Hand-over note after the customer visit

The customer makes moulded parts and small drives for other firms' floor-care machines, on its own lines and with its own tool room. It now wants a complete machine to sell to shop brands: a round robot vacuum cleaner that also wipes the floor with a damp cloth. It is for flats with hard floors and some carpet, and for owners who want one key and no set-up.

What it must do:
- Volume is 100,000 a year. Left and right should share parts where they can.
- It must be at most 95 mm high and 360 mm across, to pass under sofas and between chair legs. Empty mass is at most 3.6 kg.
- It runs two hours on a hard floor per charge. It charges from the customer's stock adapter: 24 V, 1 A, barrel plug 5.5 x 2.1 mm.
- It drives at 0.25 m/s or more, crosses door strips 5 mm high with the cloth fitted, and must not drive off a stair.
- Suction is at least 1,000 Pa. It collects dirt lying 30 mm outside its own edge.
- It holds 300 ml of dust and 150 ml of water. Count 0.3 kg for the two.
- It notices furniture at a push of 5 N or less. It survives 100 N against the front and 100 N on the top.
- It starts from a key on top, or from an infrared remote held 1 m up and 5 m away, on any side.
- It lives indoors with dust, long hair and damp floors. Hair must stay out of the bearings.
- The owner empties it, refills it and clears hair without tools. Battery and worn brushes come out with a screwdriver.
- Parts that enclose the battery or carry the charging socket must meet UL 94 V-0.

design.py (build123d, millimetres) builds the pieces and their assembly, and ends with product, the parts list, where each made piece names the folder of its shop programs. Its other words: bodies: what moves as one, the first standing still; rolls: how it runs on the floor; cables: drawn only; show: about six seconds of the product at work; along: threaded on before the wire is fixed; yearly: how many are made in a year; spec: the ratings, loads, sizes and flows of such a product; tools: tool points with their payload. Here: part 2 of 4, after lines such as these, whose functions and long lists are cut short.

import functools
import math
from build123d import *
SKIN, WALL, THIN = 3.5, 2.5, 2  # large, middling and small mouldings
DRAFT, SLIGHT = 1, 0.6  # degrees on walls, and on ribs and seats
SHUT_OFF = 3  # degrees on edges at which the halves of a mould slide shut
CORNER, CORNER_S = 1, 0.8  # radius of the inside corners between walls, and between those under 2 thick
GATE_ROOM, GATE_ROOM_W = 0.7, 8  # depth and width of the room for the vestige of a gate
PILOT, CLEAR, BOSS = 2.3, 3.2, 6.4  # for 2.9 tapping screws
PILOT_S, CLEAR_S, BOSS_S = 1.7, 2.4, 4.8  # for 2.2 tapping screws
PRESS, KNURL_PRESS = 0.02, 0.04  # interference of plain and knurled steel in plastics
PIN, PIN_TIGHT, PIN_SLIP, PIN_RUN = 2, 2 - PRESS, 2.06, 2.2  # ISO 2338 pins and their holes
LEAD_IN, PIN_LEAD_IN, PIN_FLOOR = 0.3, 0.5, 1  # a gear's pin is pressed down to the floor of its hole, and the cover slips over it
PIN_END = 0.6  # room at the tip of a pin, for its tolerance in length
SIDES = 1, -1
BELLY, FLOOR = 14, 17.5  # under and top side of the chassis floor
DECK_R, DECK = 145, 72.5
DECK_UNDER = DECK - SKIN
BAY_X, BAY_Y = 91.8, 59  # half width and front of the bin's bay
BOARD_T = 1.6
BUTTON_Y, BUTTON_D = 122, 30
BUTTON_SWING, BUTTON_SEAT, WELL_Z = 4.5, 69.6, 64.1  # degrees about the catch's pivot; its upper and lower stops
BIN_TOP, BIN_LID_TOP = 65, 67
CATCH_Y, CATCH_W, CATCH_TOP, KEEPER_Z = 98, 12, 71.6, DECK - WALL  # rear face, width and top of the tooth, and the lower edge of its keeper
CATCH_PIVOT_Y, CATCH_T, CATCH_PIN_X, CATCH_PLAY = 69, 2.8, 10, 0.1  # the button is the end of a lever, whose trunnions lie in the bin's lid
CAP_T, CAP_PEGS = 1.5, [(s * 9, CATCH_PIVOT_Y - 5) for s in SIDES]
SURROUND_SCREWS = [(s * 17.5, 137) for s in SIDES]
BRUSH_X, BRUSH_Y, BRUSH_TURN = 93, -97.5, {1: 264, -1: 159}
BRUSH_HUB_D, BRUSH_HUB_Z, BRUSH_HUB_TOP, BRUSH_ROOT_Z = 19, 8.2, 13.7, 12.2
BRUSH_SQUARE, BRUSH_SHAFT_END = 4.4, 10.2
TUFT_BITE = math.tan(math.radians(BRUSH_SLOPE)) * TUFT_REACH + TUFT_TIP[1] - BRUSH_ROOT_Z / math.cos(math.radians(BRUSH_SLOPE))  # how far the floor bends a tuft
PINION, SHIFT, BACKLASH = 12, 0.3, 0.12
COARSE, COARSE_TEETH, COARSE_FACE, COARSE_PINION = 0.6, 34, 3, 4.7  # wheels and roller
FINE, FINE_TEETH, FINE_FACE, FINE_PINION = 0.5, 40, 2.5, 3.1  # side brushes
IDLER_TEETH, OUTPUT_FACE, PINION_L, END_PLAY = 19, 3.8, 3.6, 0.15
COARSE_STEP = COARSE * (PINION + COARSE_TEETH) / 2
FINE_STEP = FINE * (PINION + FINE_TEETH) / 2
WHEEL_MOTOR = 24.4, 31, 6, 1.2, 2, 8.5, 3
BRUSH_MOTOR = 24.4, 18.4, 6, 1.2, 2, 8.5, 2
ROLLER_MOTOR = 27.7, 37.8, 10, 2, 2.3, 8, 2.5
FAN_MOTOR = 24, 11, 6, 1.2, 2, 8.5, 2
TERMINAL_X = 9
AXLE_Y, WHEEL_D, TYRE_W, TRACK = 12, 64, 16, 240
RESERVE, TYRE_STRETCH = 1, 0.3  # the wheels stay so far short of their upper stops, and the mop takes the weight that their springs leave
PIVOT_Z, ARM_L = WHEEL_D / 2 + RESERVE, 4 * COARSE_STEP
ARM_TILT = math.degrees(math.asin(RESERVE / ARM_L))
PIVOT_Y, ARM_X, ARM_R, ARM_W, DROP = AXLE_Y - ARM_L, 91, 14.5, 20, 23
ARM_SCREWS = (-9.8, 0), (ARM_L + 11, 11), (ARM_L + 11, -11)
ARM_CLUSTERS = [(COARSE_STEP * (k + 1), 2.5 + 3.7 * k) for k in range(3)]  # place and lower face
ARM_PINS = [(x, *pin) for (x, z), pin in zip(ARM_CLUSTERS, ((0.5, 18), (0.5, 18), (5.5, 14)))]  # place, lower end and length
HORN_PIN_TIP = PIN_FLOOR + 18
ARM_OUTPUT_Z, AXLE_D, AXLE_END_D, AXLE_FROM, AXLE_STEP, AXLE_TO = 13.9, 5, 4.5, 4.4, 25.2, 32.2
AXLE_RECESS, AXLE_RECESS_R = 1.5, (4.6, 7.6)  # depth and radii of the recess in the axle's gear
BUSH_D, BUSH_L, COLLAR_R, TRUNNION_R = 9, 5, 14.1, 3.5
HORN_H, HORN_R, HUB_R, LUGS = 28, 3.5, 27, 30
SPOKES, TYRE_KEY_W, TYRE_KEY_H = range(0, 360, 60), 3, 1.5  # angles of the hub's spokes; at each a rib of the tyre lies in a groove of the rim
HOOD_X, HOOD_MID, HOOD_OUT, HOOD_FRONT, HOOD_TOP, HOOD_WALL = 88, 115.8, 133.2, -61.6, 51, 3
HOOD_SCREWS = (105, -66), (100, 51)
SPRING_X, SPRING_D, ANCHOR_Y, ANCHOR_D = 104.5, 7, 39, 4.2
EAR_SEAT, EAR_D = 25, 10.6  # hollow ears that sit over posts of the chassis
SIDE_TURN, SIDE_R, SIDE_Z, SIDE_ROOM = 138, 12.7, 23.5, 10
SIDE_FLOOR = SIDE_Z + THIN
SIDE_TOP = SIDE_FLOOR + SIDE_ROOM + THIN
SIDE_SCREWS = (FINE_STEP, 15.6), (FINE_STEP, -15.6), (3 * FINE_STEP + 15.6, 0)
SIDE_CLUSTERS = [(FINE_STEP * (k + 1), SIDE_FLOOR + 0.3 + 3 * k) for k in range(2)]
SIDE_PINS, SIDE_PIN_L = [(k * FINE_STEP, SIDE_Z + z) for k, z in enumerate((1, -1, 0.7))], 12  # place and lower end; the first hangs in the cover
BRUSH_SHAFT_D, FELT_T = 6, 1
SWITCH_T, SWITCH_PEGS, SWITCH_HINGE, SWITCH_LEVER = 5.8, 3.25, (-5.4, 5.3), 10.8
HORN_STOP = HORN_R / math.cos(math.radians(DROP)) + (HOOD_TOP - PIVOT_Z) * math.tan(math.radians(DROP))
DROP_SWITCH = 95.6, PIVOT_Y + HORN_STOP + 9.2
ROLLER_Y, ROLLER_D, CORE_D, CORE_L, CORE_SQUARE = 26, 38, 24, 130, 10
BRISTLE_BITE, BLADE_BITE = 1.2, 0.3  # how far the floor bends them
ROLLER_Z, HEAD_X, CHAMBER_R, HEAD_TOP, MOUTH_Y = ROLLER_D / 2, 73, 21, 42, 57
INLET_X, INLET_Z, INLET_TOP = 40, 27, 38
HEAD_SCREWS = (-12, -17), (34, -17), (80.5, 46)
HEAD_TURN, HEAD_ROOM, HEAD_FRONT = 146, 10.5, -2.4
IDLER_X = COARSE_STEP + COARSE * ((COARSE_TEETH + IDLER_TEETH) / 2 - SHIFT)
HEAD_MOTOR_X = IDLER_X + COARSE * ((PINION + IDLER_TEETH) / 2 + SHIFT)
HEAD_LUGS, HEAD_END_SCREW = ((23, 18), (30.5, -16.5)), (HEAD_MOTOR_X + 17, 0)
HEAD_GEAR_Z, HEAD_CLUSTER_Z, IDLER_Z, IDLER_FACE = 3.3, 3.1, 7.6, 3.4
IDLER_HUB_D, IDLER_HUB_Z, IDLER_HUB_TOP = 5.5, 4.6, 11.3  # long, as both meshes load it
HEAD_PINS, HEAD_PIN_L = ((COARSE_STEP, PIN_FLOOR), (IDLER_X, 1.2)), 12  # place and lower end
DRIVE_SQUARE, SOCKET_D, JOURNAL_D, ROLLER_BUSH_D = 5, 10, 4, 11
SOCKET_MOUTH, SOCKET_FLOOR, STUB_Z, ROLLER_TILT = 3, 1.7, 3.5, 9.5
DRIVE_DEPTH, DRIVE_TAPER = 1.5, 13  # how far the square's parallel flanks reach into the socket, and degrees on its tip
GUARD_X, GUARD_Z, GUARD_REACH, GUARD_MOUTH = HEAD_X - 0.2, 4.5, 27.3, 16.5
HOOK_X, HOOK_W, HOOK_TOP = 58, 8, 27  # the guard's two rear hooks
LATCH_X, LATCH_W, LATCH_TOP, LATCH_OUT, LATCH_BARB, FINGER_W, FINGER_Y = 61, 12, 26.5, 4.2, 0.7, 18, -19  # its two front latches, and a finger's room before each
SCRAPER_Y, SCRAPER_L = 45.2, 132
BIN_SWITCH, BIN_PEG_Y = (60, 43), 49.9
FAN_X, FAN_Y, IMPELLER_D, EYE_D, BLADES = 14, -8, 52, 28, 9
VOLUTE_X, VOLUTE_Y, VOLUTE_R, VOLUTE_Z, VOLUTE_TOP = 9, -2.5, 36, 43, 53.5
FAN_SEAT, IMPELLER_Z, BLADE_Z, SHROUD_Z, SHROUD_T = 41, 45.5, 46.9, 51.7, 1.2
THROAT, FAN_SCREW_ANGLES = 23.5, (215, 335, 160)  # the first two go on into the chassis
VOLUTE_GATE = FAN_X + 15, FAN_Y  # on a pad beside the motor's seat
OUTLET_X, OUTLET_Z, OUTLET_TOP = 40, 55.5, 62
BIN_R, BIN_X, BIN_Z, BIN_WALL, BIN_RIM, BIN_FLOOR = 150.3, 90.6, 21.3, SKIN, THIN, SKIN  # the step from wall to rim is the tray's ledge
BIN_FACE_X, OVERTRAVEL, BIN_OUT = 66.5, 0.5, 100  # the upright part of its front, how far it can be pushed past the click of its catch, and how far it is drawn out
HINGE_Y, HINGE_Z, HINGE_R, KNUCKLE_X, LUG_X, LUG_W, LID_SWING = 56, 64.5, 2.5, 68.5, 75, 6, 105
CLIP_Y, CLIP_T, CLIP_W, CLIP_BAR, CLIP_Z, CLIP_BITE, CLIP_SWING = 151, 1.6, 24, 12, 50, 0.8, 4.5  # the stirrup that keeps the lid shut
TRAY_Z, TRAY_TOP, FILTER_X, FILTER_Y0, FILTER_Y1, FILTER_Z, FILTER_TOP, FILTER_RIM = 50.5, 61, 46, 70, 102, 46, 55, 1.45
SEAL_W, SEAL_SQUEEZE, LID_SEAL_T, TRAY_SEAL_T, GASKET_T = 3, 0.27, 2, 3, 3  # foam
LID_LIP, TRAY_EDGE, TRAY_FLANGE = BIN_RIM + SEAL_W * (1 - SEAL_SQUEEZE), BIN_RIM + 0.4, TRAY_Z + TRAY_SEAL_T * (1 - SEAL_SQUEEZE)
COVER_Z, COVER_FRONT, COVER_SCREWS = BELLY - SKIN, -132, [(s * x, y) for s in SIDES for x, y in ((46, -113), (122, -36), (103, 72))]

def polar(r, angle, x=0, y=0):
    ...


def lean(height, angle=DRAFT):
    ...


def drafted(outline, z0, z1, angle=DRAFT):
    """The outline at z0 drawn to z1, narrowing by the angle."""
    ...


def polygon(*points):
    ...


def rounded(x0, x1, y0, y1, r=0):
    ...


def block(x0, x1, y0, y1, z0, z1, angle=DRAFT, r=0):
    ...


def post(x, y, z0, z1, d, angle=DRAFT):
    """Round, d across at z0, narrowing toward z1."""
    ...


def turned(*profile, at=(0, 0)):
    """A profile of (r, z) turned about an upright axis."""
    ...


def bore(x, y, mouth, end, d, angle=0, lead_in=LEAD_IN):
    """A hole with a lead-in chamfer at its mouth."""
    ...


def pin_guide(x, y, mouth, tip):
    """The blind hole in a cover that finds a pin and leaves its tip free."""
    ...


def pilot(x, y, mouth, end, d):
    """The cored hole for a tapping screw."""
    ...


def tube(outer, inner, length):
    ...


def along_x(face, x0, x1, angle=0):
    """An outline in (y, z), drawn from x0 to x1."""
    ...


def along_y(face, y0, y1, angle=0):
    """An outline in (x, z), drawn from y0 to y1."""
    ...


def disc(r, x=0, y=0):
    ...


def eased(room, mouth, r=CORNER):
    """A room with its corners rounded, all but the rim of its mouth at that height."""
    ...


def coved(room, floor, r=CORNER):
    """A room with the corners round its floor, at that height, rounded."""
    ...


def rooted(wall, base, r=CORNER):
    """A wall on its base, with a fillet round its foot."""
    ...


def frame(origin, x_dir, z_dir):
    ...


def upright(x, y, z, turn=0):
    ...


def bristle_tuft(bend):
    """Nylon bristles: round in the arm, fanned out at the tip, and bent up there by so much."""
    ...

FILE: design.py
def make_tuft():
    return bristle_tuft(TUFT_BITE)


# ================================================================ gears, motors and other standard parts


def gear_outline(module, count, shift, turn=0):
    """One tooth lies on +x; turn counts in pitches."""
    pitch, pressure = module * count / 2, math.radians(20)
    base, root, tip = pitch * math.cos(pressure), pitch + module * (shift - 1.25), pitch + module * (shift + 0.95)
    involute = lambda a: math.tan(a) - a
    half = lambda r: math.degrees((module * (math.pi / 2 + 2 * shift * math.tan(pressure)) - BACKLASH / 2) / (2 * pitch) + involute(pressure) - involute(math.acos(min(base / r, 1))))
    start = max(base, root) if base - root > 0.2 else root
    at = lambda r, angle: Vector(*polar(r, angle))
    edges = []
    for k in range(count):
        mid = (k + turn) * 360 / count
        for way in (-1, 1):  # a flank is an arc through three points of its involute
            edges.append(Edge.make_three_point_arc(*(at(r, mid + way * half(r)) for r in (start, (start + tip) / 2, tip))))
            if start > root:
                edges.append(Edge.make_line(at(root, mid + way * half(start)), at(start, mid + way * half(start))))
        edges.append(Edge.make_line(at(tip, mid - half(tip)), at(tip, mid + half(tip))))
        edges.append(Edge.make_line(at(root, mid + half(start)), at(root, mid + 360 / count - half(start))))
    face = Face(Wire(edges))
    return face if face.normal_at().Z > 0 else -face


def pinion(module, length, shaft):
    with BuildPart() as gear:
        extrude(gear_outline(module, PINION, SHIFT), length)
        add(bore(0, 0, 0, length, shaft - PRESS), mode=Mode.SUBTRACT)
    return gear.part


def cluster(module, teeth, face, length):
    with BuildPart() as gear:
        extrude(gear_outline(module, teeth, -SHIFT, 0.5), face)
        extrude(gear_outline(module, PINION, SHIFT), face + length)
        rim = module * (teeth / 2 - 4)
        add(turned((module * 8, face), (module * 8 + 0.2, face - 1), (rim - 0.2, face - 1), (rim, face)), mode=Mode.SUBTRACT)
        add(bore(0, 0, 0, face + length, PIN_RUN), mode=Mode.SUBTRACT)
    return gear.part


def make_wheel_pinion():
    return pinion(COARSE, PINION_L, WHEEL_MOTOR[4])


def make_roller_pinion():
    return pinion(COARSE, PINION_L, ROLLER_MOTOR[4])


def make_brush_pinion():
    return pinion(FINE, PINION_L, BRUSH_MOTOR[4])


def make_coarse_cluster():
    return cluster(COARSE, COARSE_TEETH, COARSE_FACE, COARSE_PINION)


def make_fine_cluster():
    return cluster(FINE, FINE_TEETH, FINE_FACE, FINE_PINION)


def motor(d, length, boss, boss_h, shaft, pitch, thread, through=False):
    """The can's front lies on z = 0 and the shaft points to +z."""
    with BuildPart() as can:
        add(post(0, 0, 0, 2.5 - length, d, 0))
        fillet(can.faces().sort_by(Axis.Z)[-1].edges(), 0.9)
        add([post(0, 0, 2.5 - length, -length, d - 1, 0), post(0, 0, 0, boss_h, boss, 0), post(0, 0, -length, -length - 0.8, 6, 0)])
        add([post(s * TERMINAL_X, 0, -length, -length - 3.5, 1.2, 0) for s in SIDES])
        add([post(0, s * pitch, 0, -4, thread, 0) for s in SIDES] + [post(0, 0, boss_h, -length - 1 if through else 3 - length, shaft + 0.04, 0)], mode=Mode.SUBTRACT)
    return can.part


def rod(d, z0, z1):
    return turned((0, z0), (d / 2 - 0.2, z0), (d / 2, z0 + 0.2), (d / 2, z1 - 0.2), (d / 2 - 0.2, z1), (0, z1))


def screw(d, length, head, high, point):
    """Pan head with a cross recess; the head bears on z = 0."""
    with BuildPart() as part:
        add(turned((0, -length), (0.1 * d if point else 0.38 * d, -length), (d / 2, -length + (0.8 if point else 0.12) * d), (d / 2, 0), (head / 2, 0), (head / 2, 0.55 * high), (0.32 * head, high), (0, high)))
        add([block(-a, a, -b, b, high, 0.4 * high, 0) for a, b in ((0.25 * head, 0.06 * head), (0.06 * head, 0.25 * head))], mode=Mode.SUBTRACT)
    return part.part


def tapping_screw(d, length):
    return screw(d, length, 1.9 * d, 0.83 * d, True)


def make_switch_case():
    x, y = SWITCH_HINGE
    with BuildPart() as case:
        add(block(-6.4, 6.4, -1.5, 4.6, 0, SWITCH_T, 0))
        add([block(x - 1, x + 1, 4.6, y + 0.7, z, z + 1.1, 0) for z in (0, SWITCH_T - 1.1)])
        add([block(k * 5.08 - 0.6, k * 5.08 + 0.6, -5, -1.5, SWITCH_T / 2 - 0.25, SWITCH_T / 2 + 0.25, 0) for k in (-1, 0, 1)])
        add([post(s * SWITCH_PEGS, 0, 0, SWITCH_T, 2, 0) for s in SIDES] + [post(x, y, 0.3, SWITCH_T - 0.3, 0.85, 0)], mode=Mode.SUBTRACT)
    return case.part


def make_switch_lever():
    """About its hinge, lying along x."""
    with BuildPart() as lever:
        add([post(0, 0, 0.35, SWITCH_T - 0.35, 0.8, 0), block(0, SWITCH_LEVER, -0.15, 0.15, 1.3, SWITCH_T - 1.3, 0)])
    return lever.part


def switch_frame(x, y, z, tip, facing):
    """A microswitch lying on z: its lever's tip points along x and faces along y."""
    return frame((x, y, z + SWITCH_T * (tip * facing < 0)), (tip, 0, 0), (0, 0, tip * facing))


def switch_pegs(x, y, z):
    return [turned((0, z), (0.96, z), (0.96, z + 2.6), (0.7, z + 3), (0, z + 3), at=(x + s * SWITCH_PEGS, y)) for s in SIDES]


def ear(x, y):
    return post(x, y, FLOOR, EAR_SEAT + THIN, EAR_D)


def ear_room(x, y):
    return [post(x, y, FLOOR, EAR_SEAT, BOSS + 0.5), post(x, y, EAR_SEAT, EAR_SEAT + THIN, CLEAR, 0)]


# ================================================================ wheel module


def arm_frame(side):
    return frame((side * ARM_X, PIVOT_Y, PIVOT_Z), (0, *polar(1, -ARM_TILT)), (side, 0, 0))


def case_outline(length, r, ears=(), ear_r=0):
    with BuildSketch() as plan:
        with Locations((length / 2, 0)):
            SlotCenterToCenter(length, 2 * r)
        if ears:
            with Locations(*ears):
                Circle(ear_r)
    return plan.face()


def arm_outline(side):
    """The flat of both halves of the gear case, with the horn that the spring pulls."""
    with BuildSketch() as plan:
        add(case_outline(ARM_L, ARM_R, ARM_SCREWS[1:], 3))
        Polygon(*[(x, side * y) for x, y in ((-7, 10), (HORN_R, 10), (HORN_R, HORN_H), (-HORN_R, HORN_H))][::side], align=None)
        with Locations((0, side * HORN_H)):
            Circle(HORN_R)
    return plan.face()


def gear_case(side):
    rim, bush = ARM_W - THIN, AXLE_FROM + BUSH_L
    with BuildPart() as case:
        add(drafted(arm_outline(side), 0, THIN))
        add(drafted(case_outline(ARM_L, ARM_R - 0.1, ARM_SCREWS[1:], 2.85), THIN, rim))
        add(coved(drafted(case_outline(ARM_L, ARM_R - 2.2), rim, THIN), THIN, CORNER_S), mode=Mode.SUBTRACT)
        add([post(*ARM_SCREWS[0], THIN, rim, BOSS_S + 1), post(ARM_L, 0, THIN, bush, BUSH_D + 3.6), post(0, 0, 0, -4, 2 * COLLAR_R, SLIGHT)])
        add([post(x, 0, THIN, z - END_PLAY, 5) for x, z in ARM_CLUSTERS] + [post(0, side * HORN_H, THIN, THIN + 5, 5)] + [post(x, 0, 0, end - PIN_FLOOR, 5) for x, end, length in ARM_PINS[:2]])
        add([post(0, 0, -4, 0, WHEEL_MOTOR[0] + 0.5, SLIGHT), post(0, 0, 0, THIN, WHEEL_MOTOR[2] + 0.15, 0), bore(ARM_L, 0, bush, AXLE_FROM, BUSH_D - 0.07)], mode=Mode.SUBTRACT)
        add([post(0, s * WHEEL_MOTOR[5], 0, THIN, 3.4, 0) for s in SIDES] + [pilot(x, y, rim, rim - 9, PILOT_S) for x, y in ARM_SCREWS] + [post(x, y, 0, rim - 11, 2.2) for x, y in ARM_SCREWS[1:]], mode=Mode.SUBTRACT)
        add([bore(x, 0, z - END_PLAY, end, PIN_TIGHT) for (x, z), (x, end, length) in zip(ARM_CLUSTERS, ARM_PINS)] + [post(ARM_PINS[2][0], 0, 0, 3.5, 2.5), post(ARM_L, 0, 0, AXLE_FROM - THIN, BUSH_D - 1), bore(0, side * HORN_H, THIN + 5, PIN_FLOOR, PIN_TIGHT)], mode=Mode.SUBTRACT)
    return case.part


def gear_cover(side):
    rim = ARM_W - THIN
    tops = [(x, min(z + COARSE_FACE + COARSE_PINION + END_PLAY, rim)) for x, z in ARM_CLUSTERS]
    with BuildPart() as cover:
        add(drafted(arm_outline(side), rim, ARM_W, 0))
        add([post(x, 0, rim, z, 5) for x, z in tops] + [post(0, side * HORN_H, rim, rim - 0.8, 5)])
        add([post(ARM_L, 0, ARM_W, rim + BUSH_L + 1.2, BUSH_D + 3.6), post(0, 0, ARM_W, ARM_W + 2.2, 9.5), post(0, 0, ARM_W, ARM_W + 5.4, 2 * TRUNNION_R, SLIGHT)])
        add([bore(ARM_L, 0, rim, rim + BUSH_L, BUSH_D - 0.07), post(ARM_L, 0, rim + BUSH_L, ARM_W + 5, AXLE_D + 0.6, 0), post(0, 0, rim, ARM_W + 3.6, 3.8)], mode=Mode.SUBTRACT)
        add([post(x, y, ARM_W, ARM_W + PIN_FLOOR, 5) for x, y in ((ARM_PINS[2][0], 0), (0, side * HORN_H))])
        add([pin_guide(x, 0, z, end + length) for (x, z), (x, end, length) in zip(tops, ARM_PINS)] + [pin_guide(0, side * HORN_H, rim - 0.8, HORN_PIN_TIP)], mode=Mode.SUBTRACT)
        add([post(x, y, rim, ARM_W, CLEAR_S, 0) for x, y in ARM_SCREWS], mode=Mode.SUBTRACT)
    return cover.part


def make_left_gear_case():
    return gear_case(1)


def make_right_gear_case():
    return gear_case(-1)


def make_left_gear_cover():
    return gear_cover(1)


def make_right_gear_cover():
    return gear_cover(-1)


def make_axle_gear():
    inner, outer = AXLE_RECESS_R
    with BuildPart() as gear:
        extrude(gear_outline(COARSE, COARSE_TEETH, -SHIFT, 0.5), OUTPUT_FACE)
        add(turned((inner, 0), (inner + 0.2, AXLE_RECESS), (outer - 0.2, AXLE_RECESS), (outer, 0)), mode=Mode.SUBTRACT)
        add(bore(0, 0, 0, OUTPUT_FACE, AXLE_D - KNURL_PRESS), mode=Mode.SUBTRACT)
    return gear.part


AXLE_PROFILE = [(0, AXLE_FROM), (AXLE_D / 2 - 0.4, AXLE_FROM), (AXLE_D / 2, AXLE_FROM + 0.4), (AXLE_D / 2, AXLE_STEP - 0.5), (AXLE_END_D / 2, AXLE_STEP), (AXLE_END_D / 2, AXLE_TO - 0.4), (AXLE_END_D / 2 - 0.4, AXLE_TO), (0, AXLE_TO)]


def make_axle():
    with BuildPart() as axle:  # knurled under the gear and the hub, drawn plain
        with BuildSketch(Plane.XZ):
            Polygon(*AXLE_PROFILE, align=None)
        revolve(axis=Axis.Z)
    return axle.part


def tyre_keys(z0, z1, angle):
    return [block(HUB_R - TYRE_KEY_H, HUB_R + 2, -TYRE_KEY_W / 2, TYRE_KEY_W / 2, z0, z1, angle, 0.5).rotate(Axis.Z, turn) for turn in SPOKES]


def make_wheel_hub():
    """Dished over the gear cover; z = 0 is its inner rim."""
    web, seat = TYRE_W - SKIN, AXLE_STEP + ARM_X - (TRACK - TYRE_W) / 2
    middle, edge = TYRE_W / 2, HUB_R - lean(TYRE_W / 2)
    with BuildPart() as hub:
        add(turned((0, 0), (edge, 0), (HUB_R, middle - 2), (HUB_R + 0.8, middle), (HUB_R, middle + 2), (edge, TYRE_W), (0, TYRE_W)))  # the ring round its middle bites into the tyre
        add(post(0, 0, 0, web, 2 * (HUB_R - SKIN)), mode=Mode.SUBTRACT)
        add(post(0, 0, web, seat, AXLE_END_D + 6))
        add([block(3.5, HUB_R - 1.2, -1, 1, web, seat + 1, SLIGHT).rotate(Axis.Z, turn) for turn in SPOKES])
        add(tyre_keys(middle, 0, -SLIGHT) + tyre_keys(middle, TYRE_W, -SLIGHT), mode=Mode.SUBTRACT)
        add([bore(0, 0, seat, seat + AXLE_TO - AXLE_STEP + 0.2, AXLE_END_D - KNURL_PRESS), post(0, 0, TYRE_W, TYRE_W - THIN, 7, 10)], mode=Mode.SUBTRACT)
    return hub.part


def make_tyre():
    with BuildPart() as tyre:
        with BuildSketch():
            Circle(WHEEL_D / 2)
            with PolarLocations(WHEEL_D / 2, LUGS, start_angle=90 + 180 / LUGS):
                Rectangle(3.2, 2.2, mode=Mode.SUBTRACT)
        extrude(amount=TYRE_W)
        add(post(0, 0, 0, TYRE_W, 2 * (HUB_R - TYRE_STRETCH), SLIGHT), mode=Mode.SUBTRACT)  # stretched over the hub
        add(tyre_keys(TYRE_W, 0, SLIGHT))  # these ribs carry the torque
    return tyre.part


def make_encoder_board():
    with BuildPart() as board:
        with BuildSketch():
            Polygon((-12, -6), (-6, -12), (6, -12), (12, -6), (12, 8), (8, 20), (-8, 20), (-12, 8), align=None)
            Circle(2, mode=Mode.SUBTRACT)
            with Locations(*[(s * TERMINAL_X, 0) for s in SIDES]):
                Circle(0.7, mode=Mode.SUBTRACT)
        extrude(amount=BOARD_T)
    return board.part


def arch(y, r, y0, y1):
    """Round over a centre at the pivot's height, with straight flanks down to y0 and y1 on the floor."""
    def touch(foot, way):
        dy, dz = foot - y, FLOOR - PIVOT_Z
        return polar(r, math.degrees(math.atan2(dz, dy) + way * math.acos(r / math.hypot(dy, dz))), y, PIVOT_Z)

    a, b = touch(y1, 1), touch(y0, -1)
    return Face(Wire([Edge.make_line((y0, FLOOR), (y1, FLOOR)), Edge.make_line((y1, FLOOR), a), Edge.make_three_point_arc(a, (y, PIVOT_Z + r), b), Edge.make_line(b, (y0, FLOOR))]))


def hood_shape(inside):
    """Low over the gear case, high over the wheel."""
    tyre_side, inset, wall = (TRACK - TYRE_W) / 2 - 4, THIN * inside, HOOD_WALL * inside
    high = along_x(arch(AXLE_Y, WHEEL_D / 2 + 4.5 - inset, -28.5 + inset, 49.5 - inset), 100, 140).intersect(block(tyre_side + inset, HOOD_OUT - wall, -40, 60, FLOOR, DECK, SLIGHT)).solid()
    low = block(HOOD_X + inset, HOOD_MID - inset, HOOD_FRONT + 1.2 * inset, 47.5 - wall, FLOOR, HOOD_TOP - wall, SLIGHT, 3.5 - inset)
    with BuildPart() as shape:
        add([eased(room, FLOOR) for room in (high, low)] if inside else [high, low])
    return shape.part


def hood_seats():
    """Arches over the arm's collar and trunnion."""
    flare = lean(PIVOT_Z - FLOOR, SHUT_OFF) + 0.05
    seats = (COLLAR_R + 0.25, HOOD_X - 5, ARM_X), (TRUNNION_R + 0.2, HOOD_MID - 3, HOOD_MID + 5)
    return [along_x(arch(PIVOT_Y, r, PIVOT_Y - r - flare, PIVOT_Y + r + flare), x0, x1) for r, x0, x1 in seats]


def make_left_wheel_housing():
    with BuildPart() as hood:
        add(hood_shape(False))
        add([ear(x, y) for x, y in HOOD_SCREWS] + [post(SPRING_X, ANCHOR_Y, HOOD_TOP, DECK_UNDER - 0.4, ANCHOR_D + lean(2 * (PIVOT_Z + HORN_H - HOOD_TOP)))])
        add(along_x(polygon((ANCHOR_Y - 12, HOOD_TOP), (ANCHOR_Y, HOOD_TOP), (ANCHOR_Y, HOOD_TOP + 7)), 100, 110).intersect(block(SPRING_X - 0.8, SPRING_X + 0.8, 0, 50, HOOD_TOP, DECK, SLIGHT)).solid())
        add(switch_pegs(*DROP_SWITCH, HOOD_TOP))
        add([hood_shape(True)] + [cut for x, y in HOOD_SCREWS for cut in ear_room(x, y)], mode=Mode.SUBTRACT)
        add(block(HOOD_X + 1, ARM_X + 15, AXLE_Y - 2, AXLE_Y + 2, HOOD_TOP - HOOD_WALL, PIVOT_Z + ARM_R))  # the arm's upper stop
        add(hood_seats(), mode=Mode.SUBTRACT)
        add(block(ARM_X - 0.35, ARM_X + ARM_W + PIN_FLOOR + 0.5, PIVOT_Y - 8, PIVOT_Y + HORN_STOP, HOOD_TOP - HOOD_WALL - 0.5, HOOD_TOP + 0.5, 0), mode=Mode.SUBTRACT)  # its end is the lower stop
    return hood.part


def make_right_wheel_housing():
    with BuildPart() as hood:
        add(make_left_wheel_housing())
        mirror(about=Plane.YZ, mode=Mode.REPLACE)
    return hood.part


# ================================================================ side brush drive


def side_frame(side):
    return upright(side * BRUSH_X, BRUSH_Y, 0, 90 + side * (SIDE_TURN - 90))


def make_brush_gear_case():
    length, rim = 3 * FINE_STEP, SIDE_TOP - THIN
    with BuildPart() as case:
        add(drafted(case_outline(length, SIDE_R + 0.15, SIDE_SCREWS, 3.8), SIDE_Z, rim))
        add(coved(drafted(case_outline(length, SIDE_R - 1.65), rim, SIDE_FLOOR), SIDE_FLOOR, CORNER_S), mode=Mode.SUBTRACT)
        add([post(x, 0, SIDE_FLOOR, z - END_PLAY, 4.4) for x, z in SIDE_CLUSTERS] + [post(0, 0, SIDE_Z, BRUSH_HUB_TOP + FELT_T, BRUSH_SHAFT_D + 4.2), post(0, 0, SIDE_FLOOR, SIDE_FLOOR + 0.3, 9)])
        add(post(SIDE_PINS[1][0], 0, SIDE_Z, SIDE_PINS[1][1] - PIN_FLOOR, 5))
        add([bore(x, 0, z - END_PLAY, end, PIN_TIGHT) for (x, z), (x, end) in zip(SIDE_CLUSTERS, SIDE_PINS[1:])] + [post(x, y, rim, SIDE_Z, CLEAR + 0.4) for x, y in SIDE_SCREWS], mode=Mode.SUBTRACT)
        add(bore(0, 0, SIDE_FLOOR + 0.3, BRUSH_HUB_TOP, BRUSH_SHAFT_D + 0.25, SLIGHT), mode=Mode.SUBTRACT)
    return case.part

def make_brush_gear_cover():
    length, rim = 3 * FINE_STEP, SIDE_TOP - THIN
    tops = [(x, z + FINE_FACE + FINE_PINION + END_PLAY) for x, z in SIDE_CLUSTERS]
    brush = SIDE_FLOOR + 0.4 + FINE_FACE + END_PLAY
    with BuildPart() as cover:
        add(drafted(case_outline(length, SIDE_R, SIDE_SCREWS, 3.6), rim, SIDE_TOP, 0))
        add([post(x, 0, rim, z, 4.5) for x, z in tops + [(0, brush)]])
        add([pin_guide(x, 0, z, end + SIDE_PIN_L) for (x, z), (x, end) in zip(tops, SIDE_PINS[1:])] + [bore(0, 0, brush, SIDE_PINS[0][1] + SIDE_PIN_L, PIN_TIGHT)], mode=Mode.SUBTRACT)
        add([post(x, y, rim, SIDE_TOP, CLEAR, 0) for x, y in SIDE_SCREWS] + [post(length, s * BRUSH_MOTOR[5], rim, SIDE_TOP, 2.3, 0) for s in SIDES], mode=Mode.SUBTRACT)
        add(post(length, 0, rim, SIDE_TOP, BRUSH_MOTOR[2] + 0.15, 0), mode=Mode.SUBTRACT)
    return cover.part


def make_brush_gear():
    """The last gear, with the shaft and square that carry the brush."""
    z, half = SIDE_FLOOR + 0.4, BRUSH_SQUARE / 2
    with BuildPart() as gear:
        add(drafted(gear_outline(FINE, FINE_TEETH, -SHIFT, 0.5), z, z + FINE_FACE, 0))
        add(post(0, 0, z, BRUSH_HUB_TOP, BRUSH_SHAFT_D, SLIGHT))
        add(block(-half, half, -half, half, BRUSH_HUB_TOP, BRUSH_SHAFT_END, SLIGHT, 0.6))
        add([bore(0, 0, z + FINE_FACE, SIDE_PINS[0][1] - PIN_END, PIN_RUN, lead_in=PIN_LEAD_IN), pilot(0, 0, BRUSH_SHAFT_END, SIDE_Z - 2, PILOT_S)], mode=Mode.SUBTRACT)
    return gear.part


def make_felt_washer():
    with BuildPart() as washer:
        with BuildSketch():
            Circle(BRUSH_SHAFT_D / 2 + 3.5)
            Circle(BRUSH_SHAFT_D / 2, mode=Mode.SUBTRACT)
        extrude(amount=FELT_T)
    return washer.part


def make_axle_felt():
    """Keeps hair out between gear cover and wheel hub."""
    with BuildPart() as ring:
        add(tube(AXLE_D + 6, AXLE_D, FELT_T))
    return ring.part


def make_caster_felt():
    with BuildPart() as ring:
        add(tube(7, PIN_RUN, FELT_T))
    return ring.part


# ================================================================ roller head


def head_frame():
    return frame((-HEAD_X, ROLLER_Y, ROLLER_Z), (0, *polar(1, HEAD_TURN)), (-1, 0, 0))


def head_point(x, y):
    """A place of the gearbox as (y, z)."""
    return tuple((head_frame() * Location((x, y, 0))).position)[1:]


def chamber(r, x):
    """Round in front of the roller and square behind it; the gearbox's end has no draft."""
    a, top, rear = polar(r, 175, ROLLER_Y, ROLLER_Z), ROLLER_Z + r, ROLLER_Y + r
    corners = (ROLLER_Y, top), (rear, top), (rear + 0.4, FLOOR), (a[0] - 0.15, FLOOR), a
    section = Face(Wire([Edge.make_three_point_arc(a, polar(r, 130, ROLLER_Y, ROLLER_Z), corners[0]), *(Edge.make_line(p, q) for p, q in zip(corners, corners[1:]))]))
    return along_x(section, -x, x + 1).intersect(block(-x - (r > CHAMBER_R), x, -20, 70, FLOOR, DECK, SLIGHT)).solid()


def latch_block(x, way, half, near, far, z0, z1, angle=DRAFT):
    return block(x - half, x + half, ROLLER_Y + way * near, ROLLER_Y + way * far, z0, z1, angle)


def finger_room(side, grow=0):
    return rounded(side * LATCH_X - FINGER_W / 2 - grow, side * LATCH_X + FINGER_W / 2 + grow, FINGER_Y - grow, HEAD_FRONT + 4, 3 + grow)


def inlet(y0, y1):
    return along_y(rounded(-INLET_X, INLET_X, INLET_Z, INLET_TOP, 2), y0, y1, DRAFT)


@functools.cache
def head_body():
    """The chamber's outer form, on its flange."""
    with BuildSketch() as plan:
        Polygon((-HEAD_X, -13.5), (HEAD_X + 2, -13.5), (HEAD_X + 2, 40), (86, 40), (86, MOUTH_Y - 1), (-83, MOUTH_Y - 1), (-83, 44), (-HEAD_X, 44), align=None)
        add([rounded(x - 4.5, x + 4.5, y, -13.5) for x, y in HEAD_SCREWS[:2]] + [finger_room(s, THIN) for s in SIDES])
    with BuildPart() as body:
        add(rooted(chamber(CHAMBER_R + THIN, HEAD_X), block(-100, 100, -40, 70, FLOOR, FLOOR + THIN, 0)))
        add(drafted(plan.face(), FLOOR, DECK, 0), mode=Mode.INTERSECT)
    return body.part


def make_roller_housing():
    flange = FLOOR + THIN
    with BuildPart() as housing:
        add(rooted(along_y(rounded(-INLET_X - THIN, INLET_X + THIN, INLET_Z - THIN, INLET_TOP + THIN, 4), ROLLER_Y + CHAMBER_R + 1, MOUTH_Y, DRAFT), head_body(), CORNER_S))
        add([ear(x, y) for x, y in HEAD_SCREWS] + [latch_block(s * HOOK_X, 1, HOOK_W / 2 + 3, CHAMBER_R - 1, GUARD_REACH + 2.6, flange, HOOK_TOP) for s in SIDES])
        for (y, z), foot in zip((head_point(*lug) for lug in HEAD_LUGS), (HEAD_TOP - 5, flange)):
            lug = along_x(polygon((y - 4.2, foot), (y + 4.2, foot), (y + 3.2, z + 1.8), (y + 1.8, z + 3.2), (y - 1.8, z + 3.2), (y - 3.2, z + 1.8)), -HEAD_X, -HEAD_X + 4)
            add(lug.intersect(block(-HEAD_X - 5, -HEAD_X + WALL, -30, 50, z, DECK, SLIGHT).fuse(block(-HEAD_X - 5, -HEAD_X + WALL, -30, 50, z, FLOOR, -SLIGHT))).solid())
            add(along_x(disc(CLEAR_S / 2, y, z), -HEAD_X, -HEAD_X + 3), mode=Mode.SUBTRACT)
        add([block(s * 25 - 0.8, s * 25 + 0.8, 38, 46, HEAD_TOP, VOLUTE_TOP, SLIGHT) for s in SIDES] + switch_pegs(*BIN_SWITCH, HEAD_TOP))  # rests for the duct
        add([eased(chamber(CHAMBER_R, HEAD_X - WALL), FLOOR), inlet(MOUTH_Y, ROLLER_Y + CHAMBER_R - 1)] + [cut for x, y in HEAD_SCREWS for cut in ear_room(x, y)], mode=Mode.SUBTRACT)
        for s in SIDES:
            add([latch_block(s * HOOK_X, 1, HOOK_W / 2 + 1.2, 23.7, GUARD_REACH + 0.9, FLOOR, HOOK_TOP - THIN), latch_block(s * HOOK_X, 1, HOOK_W / 2 + 0.4, 24.4, GUARD_REACH + 0.15, HOOK_TOP - THIN, HOOK_TOP, 0)], mode=Mode.SUBTRACT)
            add(latch_block(s * LATCH_X, -1, LATCH_W / 2 + 0.4, GUARD_REACH - 2, GUARD_REACH + LATCH_OUT, FLOOR, flange, 0), mode=Mode.SUBTRACT)
        add([roller_notch(s, -1) for s in SIDES], mode=Mode.SUBTRACT)
    return housing.part


def roller_notch(side, way):
    """Half a seat in an end wall, open downward (-1) or upward (1)."""
    r = ROLLER_BUSH_D / 2 + 0.05 if side > 0 else SOCKET_D / 2 + 0.6
    with BuildSketch() as notch:
        with Locations((ROLLER_Y, ROLLER_Z)):
            Circle(r)
            Rectangle(2 * r, 4, align=(Align.CENTER, Align.MAX if way < 0 else Align.MIN))
    return along_x(notch.face(), side * (HEAD_X - 4), side * (HEAD_X + 3))


def guard_shape(inset, z0):
    top = FLOOR - THIN
    section = polygon((7.3 + inset * 0.6, z0), (49.2 - inset, z0), (50.4 - inset, top), (50.5 - inset, FLOOR), (2.4 + inset * 1.2, FLOOR), (2.5 + inset * 1.2, top))
    return along_x(section, -80, 80).intersect(block(-GUARD_X + inset * 1.15, GUARD_X - inset * 1.15, -20, 70, FLOOR, 0)).solid()


def latch_sides(side):
    """All that lies between the drafted flanks of a front latch."""
    return latch_block(side * LATCH_X, -1, LATCH_W / 2, 20, 36, FLOOR, 32, SHUT_OFF).fuse(latch_block(side * LATCH_X, -1, LATCH_W / 2, 20, 36, FLOOR, 0, SLIGHT))


def guard_profile(way, *points):
    """Points as (beyond the guard's front or rear edge, z), drawn along x."""
    return along_x(polygon(*[(ROLLER_Y + way * (GUARD_REACH + out), z) for out, z in points]), -GUARD_X, GUARD_X)


def make_roller_guard():
    seat, barb = FLOOR + THIN + 0.05, LATCH_OUT + LATCH_BARB
    hook = guard_profile(1, (-1.6, FLOOR), (0, FLOOR), (0.1, HOOK_TOP), (0.65, HOOK_TOP + 0.55), (0.65, HOOK_TOP + 1), (-0.4, HOOK_TOP + 2.8), (-1.3, HOOK_TOP + 2.8))  # ramps both ways, so that it pulls off
    latch = guard_profile(-1, (-1.6, FLOOR), (-1.45, LATCH_TOP - 1.2), (-0.4, LATCH_TOP), (2.8, LATCH_TOP), (3.9, LATCH_TOP - 1.2), (4, seat + 2.5), (barb, seat + 0.3), (barb, seat), (4.05, seat), (3.9, COVER_Z),
                          (2.6, COVER_Z), (2.4, LATCH_TOP - 2.3), (1.7, LATCH_TOP - 1.5), (0.8, LATCH_TOP - 1.5), (0.1, LATCH_TOP - 2.3), (0, FLOOR))  # a hairpin: a finger squeezes its free leg toward the guard
    with BuildPart() as guard:
        add([guard_shape(0, GUARD_Z), block(-GUARD_X, GUARD_X, ROLLER_Y - GUARD_REACH, ROLLER_Y + GUARD_REACH, FLOOR, FLOOR - THIN)])
        add([hook.intersect(latch_block(s * HOOK_X, 1, HOOK_W / 2, 20, 32, FLOOR, 32, SHUT_OFF)).solid() for s in SIDES] + [latch.intersect(latch_sides(s)).solid() for s in SIDES])
        add(guard_shape(THIN, GUARD_Z + THIN), mode=Mode.SUBTRACT)
        add(block(-HEAD_X + 3, HEAD_X - 3, ROLLER_Y - GUARD_MOUTH, ROLLER_Y + GUARD_MOUTH, GUARD_Z, GUARD_Z + THIN + 0.5, 0), mode=Mode.SUBTRACT)  # the suction mouth
        add(along_x(polygon((46.7, GUARD_Z - 1), (51, GUARD_Z - 1), (51, GUARD_Z + 3.3)), -80, 80), mode=Mode.SUBTRACT)  # bevel that rides over door strips in reverse
        add(block(-SCRAPER_L / 2, SCRAPER_L / 2, SCRAPER_Y - 0.6, SCRAPER_Y + 0.6, GUARD_Z, GUARD_Z + THIN, 0), mode=Mode.SUBTRACT)
        add([roller_notch(s, 1) for s in SIDES], mode=Mode.SUBTRACT)
    return guard.part


def tee(neck, foot, z0, z1, z2):
    """A T section: the foot from z0 to z1, the neck on to z2."""
    return [(-foot / 2, z0), (foot / 2, z0), (foot / 2, z1), (neck / 2, z1), (neck / 2, z2), (-neck / 2, z2), (-neck / 2, z1), (-foot / 2, z1)]


def lipped(section, tip, z):
    """A T section whose neck goes on to z as a tapered lip."""
    return [*section[:5], (tip / 2, z), (-tip / 2, z), *section[5:]]


SCRAPER_SECTION = lipped(tee(1.45, 3, GUARD_Z + THIN + 1.2, GUARD_Z + THIN, GUARD_Z), 0.8, 0.2)
BLADE_SECTION = lipped(tee(1.5, 3.46, 7.4, 9.6, CORE_D / 2), 0.9, ROLLER_Z + BLADE_BITE)
SLOT_SECTION = tee(1.7, 3.4, 7.4, 9.6, CORE_D / 2 + 1)


def make_scraper():
    with BuildPart() as scraper:
        extrude(polygon(*SCRAPER_SECTION), SCRAPER_L / 2 - 0.2, both=True)
    return scraper.part


def make_roller_blade():
    with BuildPart() as blade:
        extrude(polygon(*BLADE_SECTION), CORE_L / 2, both=True)
    return blade.part


def make_bristle_strip():
    with BuildPart() as strip:
        extrude(polygon(*tee(1.6, 3.46, 7.4, 9.6, CORE_D / 2)), CORE_L / 2, both=True)
        add([along_y(rounded(-0.7, 0.7, z - 1.2, z + 1.2), CORE_D / 2, ROLLER_Z + BRISTLE_BITE, -4) for z in range(-60, 61, 5)])
    return strip.part


def core_section():
    with BuildSketch() as section:
        Circle(CORE_D / 2)
        Rectangle(CORE_SQUARE, CORE_SQUARE, mode=Mode.SUBTRACT)
        with PolarLocations(0, 4):
            Polygon(*SLOT_SECTION, align=None, mode=Mode.SUBTRACT)
    return section.face()


def make_roller_core():
    with BuildPart() as core:
        extrude(core_section(), CORE_L / 2, both=True)
    return core.part


def roller_cap(drive):
    """A square plug for the core, and a skirt that keeps hair from the bearing; z = 0 lies on the core's end."""
    half, end = CORE_SQUARE / 2 + 0.04, HEAD_X - CORE_L / 2
    flanks = end - SOCKET_MOUTH + DRIVE_DEPTH
    with BuildPart() as cap:
        add(turned((0, 0), (14, 0), (13.9, 4.6), (0, 4.6)))
        add(coved(turned((0, THIN), (12.4, THIN), (12.5, 4.6), (0, 4.6)), THIN, CORNER_S), mode=Mode.SUBTRACT)
        add(block(-half, half, -half, half, 0, -7, SLIGHT, 0.6))
        if drive:  # the square's tip tapers, so that the roller tilts out of its socket
            square = rounded(-DRIVE_SQUARE / 2, DRIVE_SQUARE / 2, -DRIVE_SQUARE / 2, DRIVE_SQUARE / 2, 0.8)
            add([drafted(square, THIN, flanks, 0), drafted(square, flanks, end + SOCKET_FLOOR - 0.2, DRIVE_TAPER)])
        else:
            add([post(0, 0, THIN, end - 3.9, 6.5), post(0, 0, THIN, end + 1, JOURNAL_D, SLIGHT)])
        add([eased(block(-3.4, 3.4, -3.4, 3.4, -7, 0), -7, CORNER_S), post(0, 0, 0, flanks if drive else end, 2.4 if drive else 1.6, SLIGHT)], mode=Mode.SUBTRACT)
    return cap.part


def make_drive_cap():
    return roller_cap(True)


def make_idle_cap():
    return roller_cap(False)


def make_roller_bush():
    """z = 0 lies on the inside of the housing's end wall."""
    r = ROLLER_BUSH_D / 2
    with BuildPart() as bush:
        add(turned((0, -1.2), (r + 2, -1.2), (r + 2, -0.25), (r, -0.25), (r - 0.05, 5.5), (0, 5.5)))
        add(bore(0, 0, -1.2, 4, JOURNAL_D + 0.2, SLIGHT), mode=Mode.SUBTRACT)
    return bush.part


def head_outline(inset, ear_r=0):
    with BuildSketch() as plan:
        small, large = 13.4 - inset, 14.6 - inset
        turn = math.degrees(math.asin((large - small) / HEAD_MOTOR_X))
        Polygon(polar(small, -90 - turn), polar(large, -90 - turn, HEAD_MOTOR_X), polar(large, 90 + turn, HEAD_MOTOR_X), polar(small, 90 + turn), align=None)
        Circle(small)
        with Locations((HEAD_MOTOR_X, 0)):
            Circle(large)
        for x, y in (*HEAD_LUGS, HEAD_END_SCREW) if ear_r else ():
            with Locations((x, y - math.copysign(2.5, y)) if y else (x - 2.5, 0)):
                SlotCenterToCenter(5, 2 * ear_r, rotation=90 if y else 0)
    return plan.face()


def make_roller_gear_plate():
    with BuildPart() as plate:
        add(drafted(head_outline(0, 2.5), 0, THIN, 0))
        seats = (COARSE_STEP, HEAD_CLUSTER_Z - END_PLAY), (IDLER_X, IDLER_HUB_Z - END_PLAY)
        add([post(x, 0, THIN, z, 5) for x, z in seats])
        add([bore(x, 0, z, end, PIN_TIGHT) for (x, z), (x, end) in zip(seats, HEAD_PINS)] + [bore(0, 0, THIN, 0, SOCKET_D + 0.25), post(HEAD_MOTOR_X, 0, 0, THIN, ROLLER_MOTOR[2] + 0.15, 0)], mode=Mode.SUBTRACT)
        add([post(x, y, 0, THIN, CLEAR_S, 0) for x, y in (*HEAD_LUGS, HEAD_END_SCREW)] + [post(HEAD_MOTOR_X, s * ROLLER_MOTOR[5], 0, THIN, 2.8, 0) for s in SIDES], mode=Mode.SUBTRACT)
    return plate.part


def make_roller_gear_cover():
    roof = THIN + HEAD_ROOM
    seats = (COARSE_STEP, HEAD_CLUSTER_Z + COARSE_FACE + COARSE_PINION + END_PLAY), (IDLER_X, IDLER_HUB_TOP + END_PLAY)
    output = HEAD_GEAR_Z + OUTPUT_FACE + END_PLAY
    with BuildPart() as cover:
        add(drafted(head_outline(-0.1, 2.65), roof + THIN, THIN))
        add(coved(drafted(head_outline(1.85), THIN, roof), roof), mode=Mode.SUBTRACT)
        add([post(x, 0, roof, z, 5) for x, z in (*seats, (0, output))])
        add([pin_guide(x, 0, z, end + HEAD_PIN_L) for (x, z), (x, end) in zip(seats, HEAD_PINS)] + [bore(0, 0, output, STUB_Z + 10, PIN_TIGHT)], mode=Mode.SUBTRACT)
        add([pilot(x, y, THIN, roof, PILOT_S) for x, y in (*HEAD_LUGS, HEAD_END_SCREW)], mode=Mode.SUBTRACT)
    return cover.part


def make_roller_gear():
    """The last gear, with the square socket that drives the roller."""
    half, top = DRIVE_SQUARE / 2 + 0.15, HEAD_GEAR_Z + OUTPUT_FACE
    with BuildPart() as gear:
        add(drafted(gear_outline(COARSE, COARSE_TEETH, -SHIFT, 0.5), HEAD_GEAR_Z, top, 0))
        add([post(0, 0, HEAD_GEAR_Z, THIN + END_PLAY, SOCKET_D + 3), post(0, 0, HEAD_GEAR_Z, -SOCKET_MOUTH, SOCKET_D, SLIGHT)])
        add(turned((5.4, top), (5.6, top - 1.5), (7.4, top - 1.5), (7.6, top)), mode=Mode.SUBTRACT)
        add([block(-half, half, -half, half, -SOCKET_MOUTH, SOCKET_FLOOR), bore(0, 0, top, STUB_Z - PIN_END, PIN_RUN, lead_in=PIN_LEAD_IN)], mode=Mode.SUBTRACT)
    return gear.part


def make_idler():
    with BuildPart() as gear:
        extrude(gear_outline(COARSE, IDLER_TEETH, 0, 0.5), IDLER_FACE)
        add([post(0, 0, 0, IDLER_HUB_Z - IDLER_Z, IDLER_HUB_D), post(0, 0, IDLER_FACE, IDLER_HUB_TOP - IDLER_Z, IDLER_HUB_D)])
        add(bore(0, 0, IDLER_HUB_Z - IDLER_Z, IDLER_HUB_TOP - IDLER_Z, PIN_RUN), mode=Mode.SUBTRACT)
    return gear.part


# ================================================================ fan


FAN_SCREWS = [polar(VOLUTE_R + 4, a, VOLUTE_X, VOLUTE_Y) for a in FAN_SCREW_ANGLES]


def volute_outline(wall):
    """The chamber lies off the impeller's axis, so that it widens toward the outlet at +x."""
    with BuildSketch() as plan:
        add(disc(VOLUTE_R + wall, VOLUTE_X, VOLUTE_Y))
        add(rounded(VOLUTE_X, VOLUTE_X + VOLUTE_R + (4 if wall else 8), VOLUTE_Y + VOLUTE_R - THROAT - wall, VOLUTE_Y + VOLUTE_R + wall))
        if wall:
            with Locations(*FAN_SCREWS):
                Circle(BOSS / 2)
    return plan.face()


def make_volute():
    floor = VOLUTE_Z + THIN
    with BuildPart() as volute:
        add([drafted(volute_outline(THIN + 0.1), VOLUTE_Z, VOLUTE_TOP, SLIGHT), post(FAN_X, FAN_Y, VOLUTE_Z, FAN_SEAT, 27), post(*VOLUTE_GATE, VOLUTE_Z, FAN_SEAT, BOSS_S)])
        add([coved(drafted(volute_outline(0), VOLUTE_TOP, floor, SLIGHT), floor), post(FAN_X, FAN_Y, floor, FAN_SEAT + THIN, 23), post(FAN_X, FAN_Y, FAN_SEAT, floor, FAN_MOTOR[2] + 0.15, 0)], mode=Mode.SUBTRACT)
        add([post(FAN_X, FAN_Y + s * FAN_MOTOR[5], FAN_SEAT, floor, 2.3, 0) for s in SIDES], mode=Mode.SUBTRACT)
        add([post(x, y, VOLUTE_TOP, VOLUTE_Z, CLEAR + 0.35) for x, y in FAN_SCREWS[:2]] + [pilot(*FAN_SCREWS[2], VOLUTE_TOP, VOLUTE_Z, PILOT)], mode=Mode.SUBTRACT)
    return volute.part


def duct_outline(wall, end=MOUTH_Y):
    """From the bin's outlet to the fan's eye."""
    r, half, knee = EYE_D / 2 + 2.5 + wall, OUTLET_X + wall, MOUTH_Y - 8 - wall / 4
    with BuildSketch() as plan:
        add(disc(r, FAN_X, FAN_Y))
        Polygon(polar(r, 210, FAN_X, FAN_Y), (FAN_X, FAN_Y), polar(r, -10, FAN_X, FAN_Y), (half, knee), (half, end), (-half, end), (-half, knee), align=None)
    return plan.face()


def make_fan_duct():
    with BuildSketch() as plan:
        add([volute_outline(THIN), duct_outline(THIN + CORNER + 0.2)])
    with BuildPart() as duct:
        add(rooted(drafted(duct_outline(THIN), OUTLET_Z, OUTLET_TOP, SLIGHT), block(-60, 60, -60, 70, VOLUTE_TOP, OUTLET_Z, 0)))
        add(drafted(plan.face(), VOLUTE_TOP, OUTLET_TOP, 0), mode=Mode.INTERSECT)
        add([coved(drafted(duct_outline(0, MOUTH_Y + 2), OUTLET_TOP, OUTLET_Z, SLIGHT), OUTLET_Z), post(FAN_X, FAN_Y, OUTLET_Z, VOLUTE_TOP, EYE_D, 20)], mode=Mode.SUBTRACT)
        add([post(x, y, VOLUTE_TOP, OUTLET_Z, CLEAR, 0) for x, y in FAN_SCREWS], mode=Mode.SUBTRACT)
    return duct.part


def make_duct_cover():
    with BuildPart() as cover:
        add([drafted(duct_outline(THIN), OUTLET_TOP, OUTLET_TOP + THIN, 0), drafted(duct_outline(-0.15, MOUTH_Y - 1), OUTLET_TOP, OUTLET_TOP - 1, 0)])
        add(drafted(duct_outline(-1.35, MOUTH_Y + 2), OUTLET_TOP, OUTLET_TOP - 1, 0), mode=Mode.SUBTRACT)  # leaves a tongue that locates the weld
    return cover.part


def blade_outline():
    """Curved backward for a fan that turns clockwise."""
    spots = (EYE_D / 2 - 1.5, 0), (19, 22), (IMPELLER_D / 2 - 0.4, 38)
    front, back = [[polar(r, a + way * math.degrees(0.8 / r)) for r, a in spots] for way in SIDES]
    return Face(Wire([Edge.make_three_point_arc(*front), Edge.make_line(front[2], back[2]), Edge.make_three_point_arc(*back[::-1]), Edge.make_line(back[0], front[0])]))


def make_impeller():
    with BuildPart() as impeller:
        add(turned((0, IMPELLER_Z - 1.5), (2.6, IMPELLER_Z - 1.5), (2.7, IMPELLER_Z), (IMPELLER_D / 2, IMPELLER_Z), (IMPELLER_D / 2, BLADE_Z), (4, BLADE_Z), (2.6, BLADE_Z + 1), (2.4, SHROUD_Z - 1.2), (0, SHROUD_Z - 1.2)))
        blade = drafted(blade_outline(), BLADE_Z, SHROUD_Z, SLIGHT)
        add([blade.rotate(Axis.Z, 360 * k / BLADES) for k in range(BLADES)])
        add(bore(0, 0, IMPELLER_Z - 1.5, SHROUD_Z, FAN_MOTOR[4] - PRESS), mode=Mode.SUBTRACT)
    return impeller.part


def make_impeller_shroud():
    r = IMPELLER_D / 2
    with BuildPart() as shroud:
        with BuildSketch(Plane.XZ):  # the lip round its edge centres it on the blades
            Polygon((EYE_D / 2 - 0.5, SHROUD_Z), (r - 0.25, SHROUD_Z), (r - 0.25, SHROUD_Z - 0.5), (r + 0.8, SHROUD_Z - 0.5), (r + 0.8, SHROUD_Z + SHROUD_T), (EYE_D / 2 - 0.5, SHROUD_Z + SHROUD_T), align=None)
        revolve(axis=Axis.Z)
    return shroud.part


# ================================================================ bin and tank


def rear_outline(r, half, front, corner=3):
    with BuildSketch() as plan:
        Circle(r)
        add(rounded(-half, half, front, 170), mode=Mode.INTERSECT)
        fillet(plan.vertices(), corner)
    return plan.face()


def bin_outline(inset):
    """At the bin's rim."""
    grow = lean(BIN_TOP - BIN_Z, SLIGHT)
    return rear_outline(BIN_R + grow - inset, BIN_X + grow - inset, BAY_Y + inset, max(7 - inset, 1))


def outlet(y0, y1):
    return along_y(rounded(-OUTLET_X, OUTLET_X, OUTLET_Z, OUTLET_TOP, 1), y0, y1, DRAFT)


def hinge_pin_room(side, x0, x1, d):
    return bore(0, 0, x0, x1, d).moved(frame((0, HINGE_Y, HINGE_Z), (0, 1, 0), (side, 0, 0)))


def make_bin():
    floor, peg, wall = BIN_Z + BIN_FLOOR, BIN_SWITCH[0] + 5, BAY_Y + 1
    with BuildSketch() as lug:
        with BuildLine():
            ThreePointArc((HINGE_Y - HINGE_R, BIN_TOP), (HINGE_Y, HINGE_Z + HINGE_R), (HINGE_Y + HINGE_R - 0.1, BIN_TOP))
            Polyline((HINGE_Y + HINGE_R - 0.1, BIN_TOP), (wall, BIN_TOP), (wall, HINGE_Z - 8), (HINGE_Y - HINGE_R + 0.1, HINGE_Z - 1.5), (HINGE_Y - HINGE_R, BIN_TOP))
        make_face()
    with BuildPart() as tub:
        add(drafted(bin_outline(0), BIN_TOP, BIN_Z, SLIGHT))
        add(block(-BIN_FACE_X, BIN_FACE_X, BAY_Y, BAY_Y + 2, BIN_Z, BIN_TOP, 0))  # the upright face that the gasket lies on
        add(along_y(rounded(peg - 3.2, peg, HEAD_TOP + 0.5, HEAD_TOP + 10.5, 0.8), BAY_Y, BIN_PEG_Y, DRAFT))  # presses the bin's switch
        add(block(-CLIP_BAR / 2, CLIP_BAR / 2, BIN_R - 1, CLIP_Y + CLIP_BITE + 2 * lean(BIN_TOP - CLIP_Z, SLIGHT), BIN_TOP, CLIP_Z, SLIGHT))  # the lid's stirrup hooks under it
        add([coved(drafted(bin_outline(BIN_WALL), BIN_TOP, floor, SLIGHT), floor, BIN_WALL / 2), drafted(bin_outline(BIN_RIM), BIN_TOP, TRAY_Z, SLIGHT)], mode=Mode.SUBTRACT)
        chamfer(tub.faces().sort_by(Axis.Z)[-1].inner_wires()[0].edges(), 0.6)  # leads the lid's seal in
        add([along_x(lug.face(), -BIN_X, BIN_X).intersect(block(s * LUG_X, s * (LUG_X + LUG_W), 40, 70, BIN_LID_TOP + 0.5, 50, SLIGHT)).solid() for s in SIDES])
        add([block(s * (BIN_X - 8), s * (BIN_X - 1.5), y - 1, y + 1, floor, TRAY_Z, SLIGHT) for s in SIDES for y in (72, 108)])
        add([block(BIN_R - 8, BIN_R - 1.5, -1, 1, floor, TRAY_Z, SLIGHT).rotate(Axis.Z, 90 + s * 15) for s in SIDES])
        add([inlet(BAY_Y, BAY_Y + 5), outlet(BAY_Y, BAY_Y + 5)] + [hinge_pin_room(s, LUG_X + LUG_W, LUG_X, PIN + 0.1) for s in SIDES], mode=Mode.SUBTRACT)
    return tub.part


def well_outline(grow):
    with BuildSketch() as plan:
        add(disc(BUTTON_D / 2 + 1.9 + grow, 0, BUTTON_Y))
        add(rounded(-CATCH_W / 2 - 0.3 - grow, CATCH_W / 2 + 0.3 + grow, CATCH_PIVOT_Y - CATCH_T / 2 - GATE_ROOM - grow, BUTTON_Y))
        add(rounded(-CATCH_PIN_X - 0.3 - grow, CATCH_PIN_X + 0.3 + grow, CATCH_PIVOT_Y - CATCH_T / 2 - CATCH_PLAY - grow, CATCH_PIVOT_Y + CATCH_T / 2 + CATCH_PLAY + grow))
    return plan.face()


def clip_section(thick):
    """The stirrup from the side, down to the lip that a finger pulls."""
    knee = CLIP_Y + lean(BIN_LID_TOP - CLIP_Z + 3, SLIGHT)
    inner = (CLIP_Y, BIN_LID_TOP), (knee, CLIP_Z - 3), (knee + 2.2, CLIP_Z - 8)
    return along_x(polygon(*inner, *[(y + thick, z) for y, z in inner[::-1]]), -CLIP_W, CLIP_W).intersect(block(-CLIP_W / 2, CLIP_W / 2, 140, 175, BIN_LID_TOP, BIN_Z, SHUT_OFF)).solid()


def clip_window():
    """The stirrup's eye; it widens upward on all sides."""
    half, sill = CLIP_BAR / 2 + 0.4, CLIP_Z - 0.05
    return block(-half, half, CLIP_Y, CLIP_Y + 6, sill, BIN_LID_TOP, -SHUT_OFF)


def make_bin_lid():
    lip, under = BIN_TOP - LID_SEAL_T - 0.4, BIN_LID_TOP - SKIN
    heel = polar(5, 360 - LID_SWING - math.degrees(math.acos((BAY_Y - HINGE_Y) / 5)), HINGE_Y, HINGE_Z)  # meets the bin's front when the lid is open
    knuckle = polygon((heel[0] - 0.1, BIN_LID_TOP), heel, *[polar(HINGE_R, a, HINGE_Y, HINGE_Z) for a in (-100, -70, -40, -10)], (HINGE_Y + HINGE_R + 0.1, BIN_TOP), (BAY_Y + 1, BIN_TOP), (BAY_Y + 1, BIN_LID_TOP))
    with BuildPart() as lid:
        add([drafted(bin_outline(0), BIN_TOP, BIN_LID_TOP, 0), drafted(bin_outline(LID_LIP), BIN_TOP, lip, 0)])
        add(drafted(bin_outline(LID_LIP + THIN), under, lip, 0), mode=Mode.SUBTRACT)
        add([drafted(well_outline(WALL), under, WELL_Z - WALL, 0)] + [post(s * x, y, BIN_TOP, TRAY_TOP, 3) for s in SIDES for x, y in ((76, 74), (68, 114), (34, 131))])  # legs hold the tray down
        add([along_x(knuckle, -BIN_X, BIN_X).intersect(block(s * KNUCKLE_X, s * (LUG_X - 0.25), 40, 70, BIN_LID_TOP, 50, SLIGHT)).solid() for s in SIDES])
        add([block(-CLIP_W / 2, CLIP_W / 2, BIN_R - 2, CLIP_Y + 0.5, BIN_LID_TOP, BIN_TOP, SHUT_OFF), clip_section(CLIP_T)])
        add(clip_window(), mode=Mode.SUBTRACT)
        add([drafted(well_outline(0), BIN_LID_TOP, WELL_Z, 0)] + [post(x, y, BIN_TOP, BIN_LID_TOP, CLEAR_S, 0) for x, y in SURROUND_SCREWS] + [post(x, y, WELL_Z - WALL, BIN_TOP, BOSS_S) for x, y in SURROUND_SCREWS], mode=Mode.SUBTRACT)
        add([hinge_pin_room(s, LUG_X - 0.25, LUG_X + LUG_W - 12, PIN - KNURL_PRESS) for s in SIDES], mode=Mode.SUBTRACT)
        add([turned((2.8, WELL_Z), (4, WELL_Z), (3.9, WELL_Z + 2), (2.9, WELL_Z + 2), at=(0, BUTTON_Y))] + [post(x, y, BIN_LID_TOP, BIN_LID_TOP + CAP_T, 2.5) for x, y in CAP_PEGS])
    return lid.part


def foam_ring(inset, thick):
    with BuildPart() as seal:
        with BuildSketch():
            add(bin_outline(inset))
            add(bin_outline(inset + SEAL_W), mode=Mode.SUBTRACT)
        extrude(amount=thick)
    return seal.part


def make_bin_seal():
    return foam_ring(LID_LIP - SEAL_W, LID_SEAL_T)


def make_tray_seal():
    return foam_ring(TRAY_EDGE, TRAY_SEAL_T)


def filter_outline(grow):
    return rounded(-FILTER_X - grow, FILTER_X + grow, FILTER_Y0 - grow, FILTER_Y1 + grow, 2 + grow)
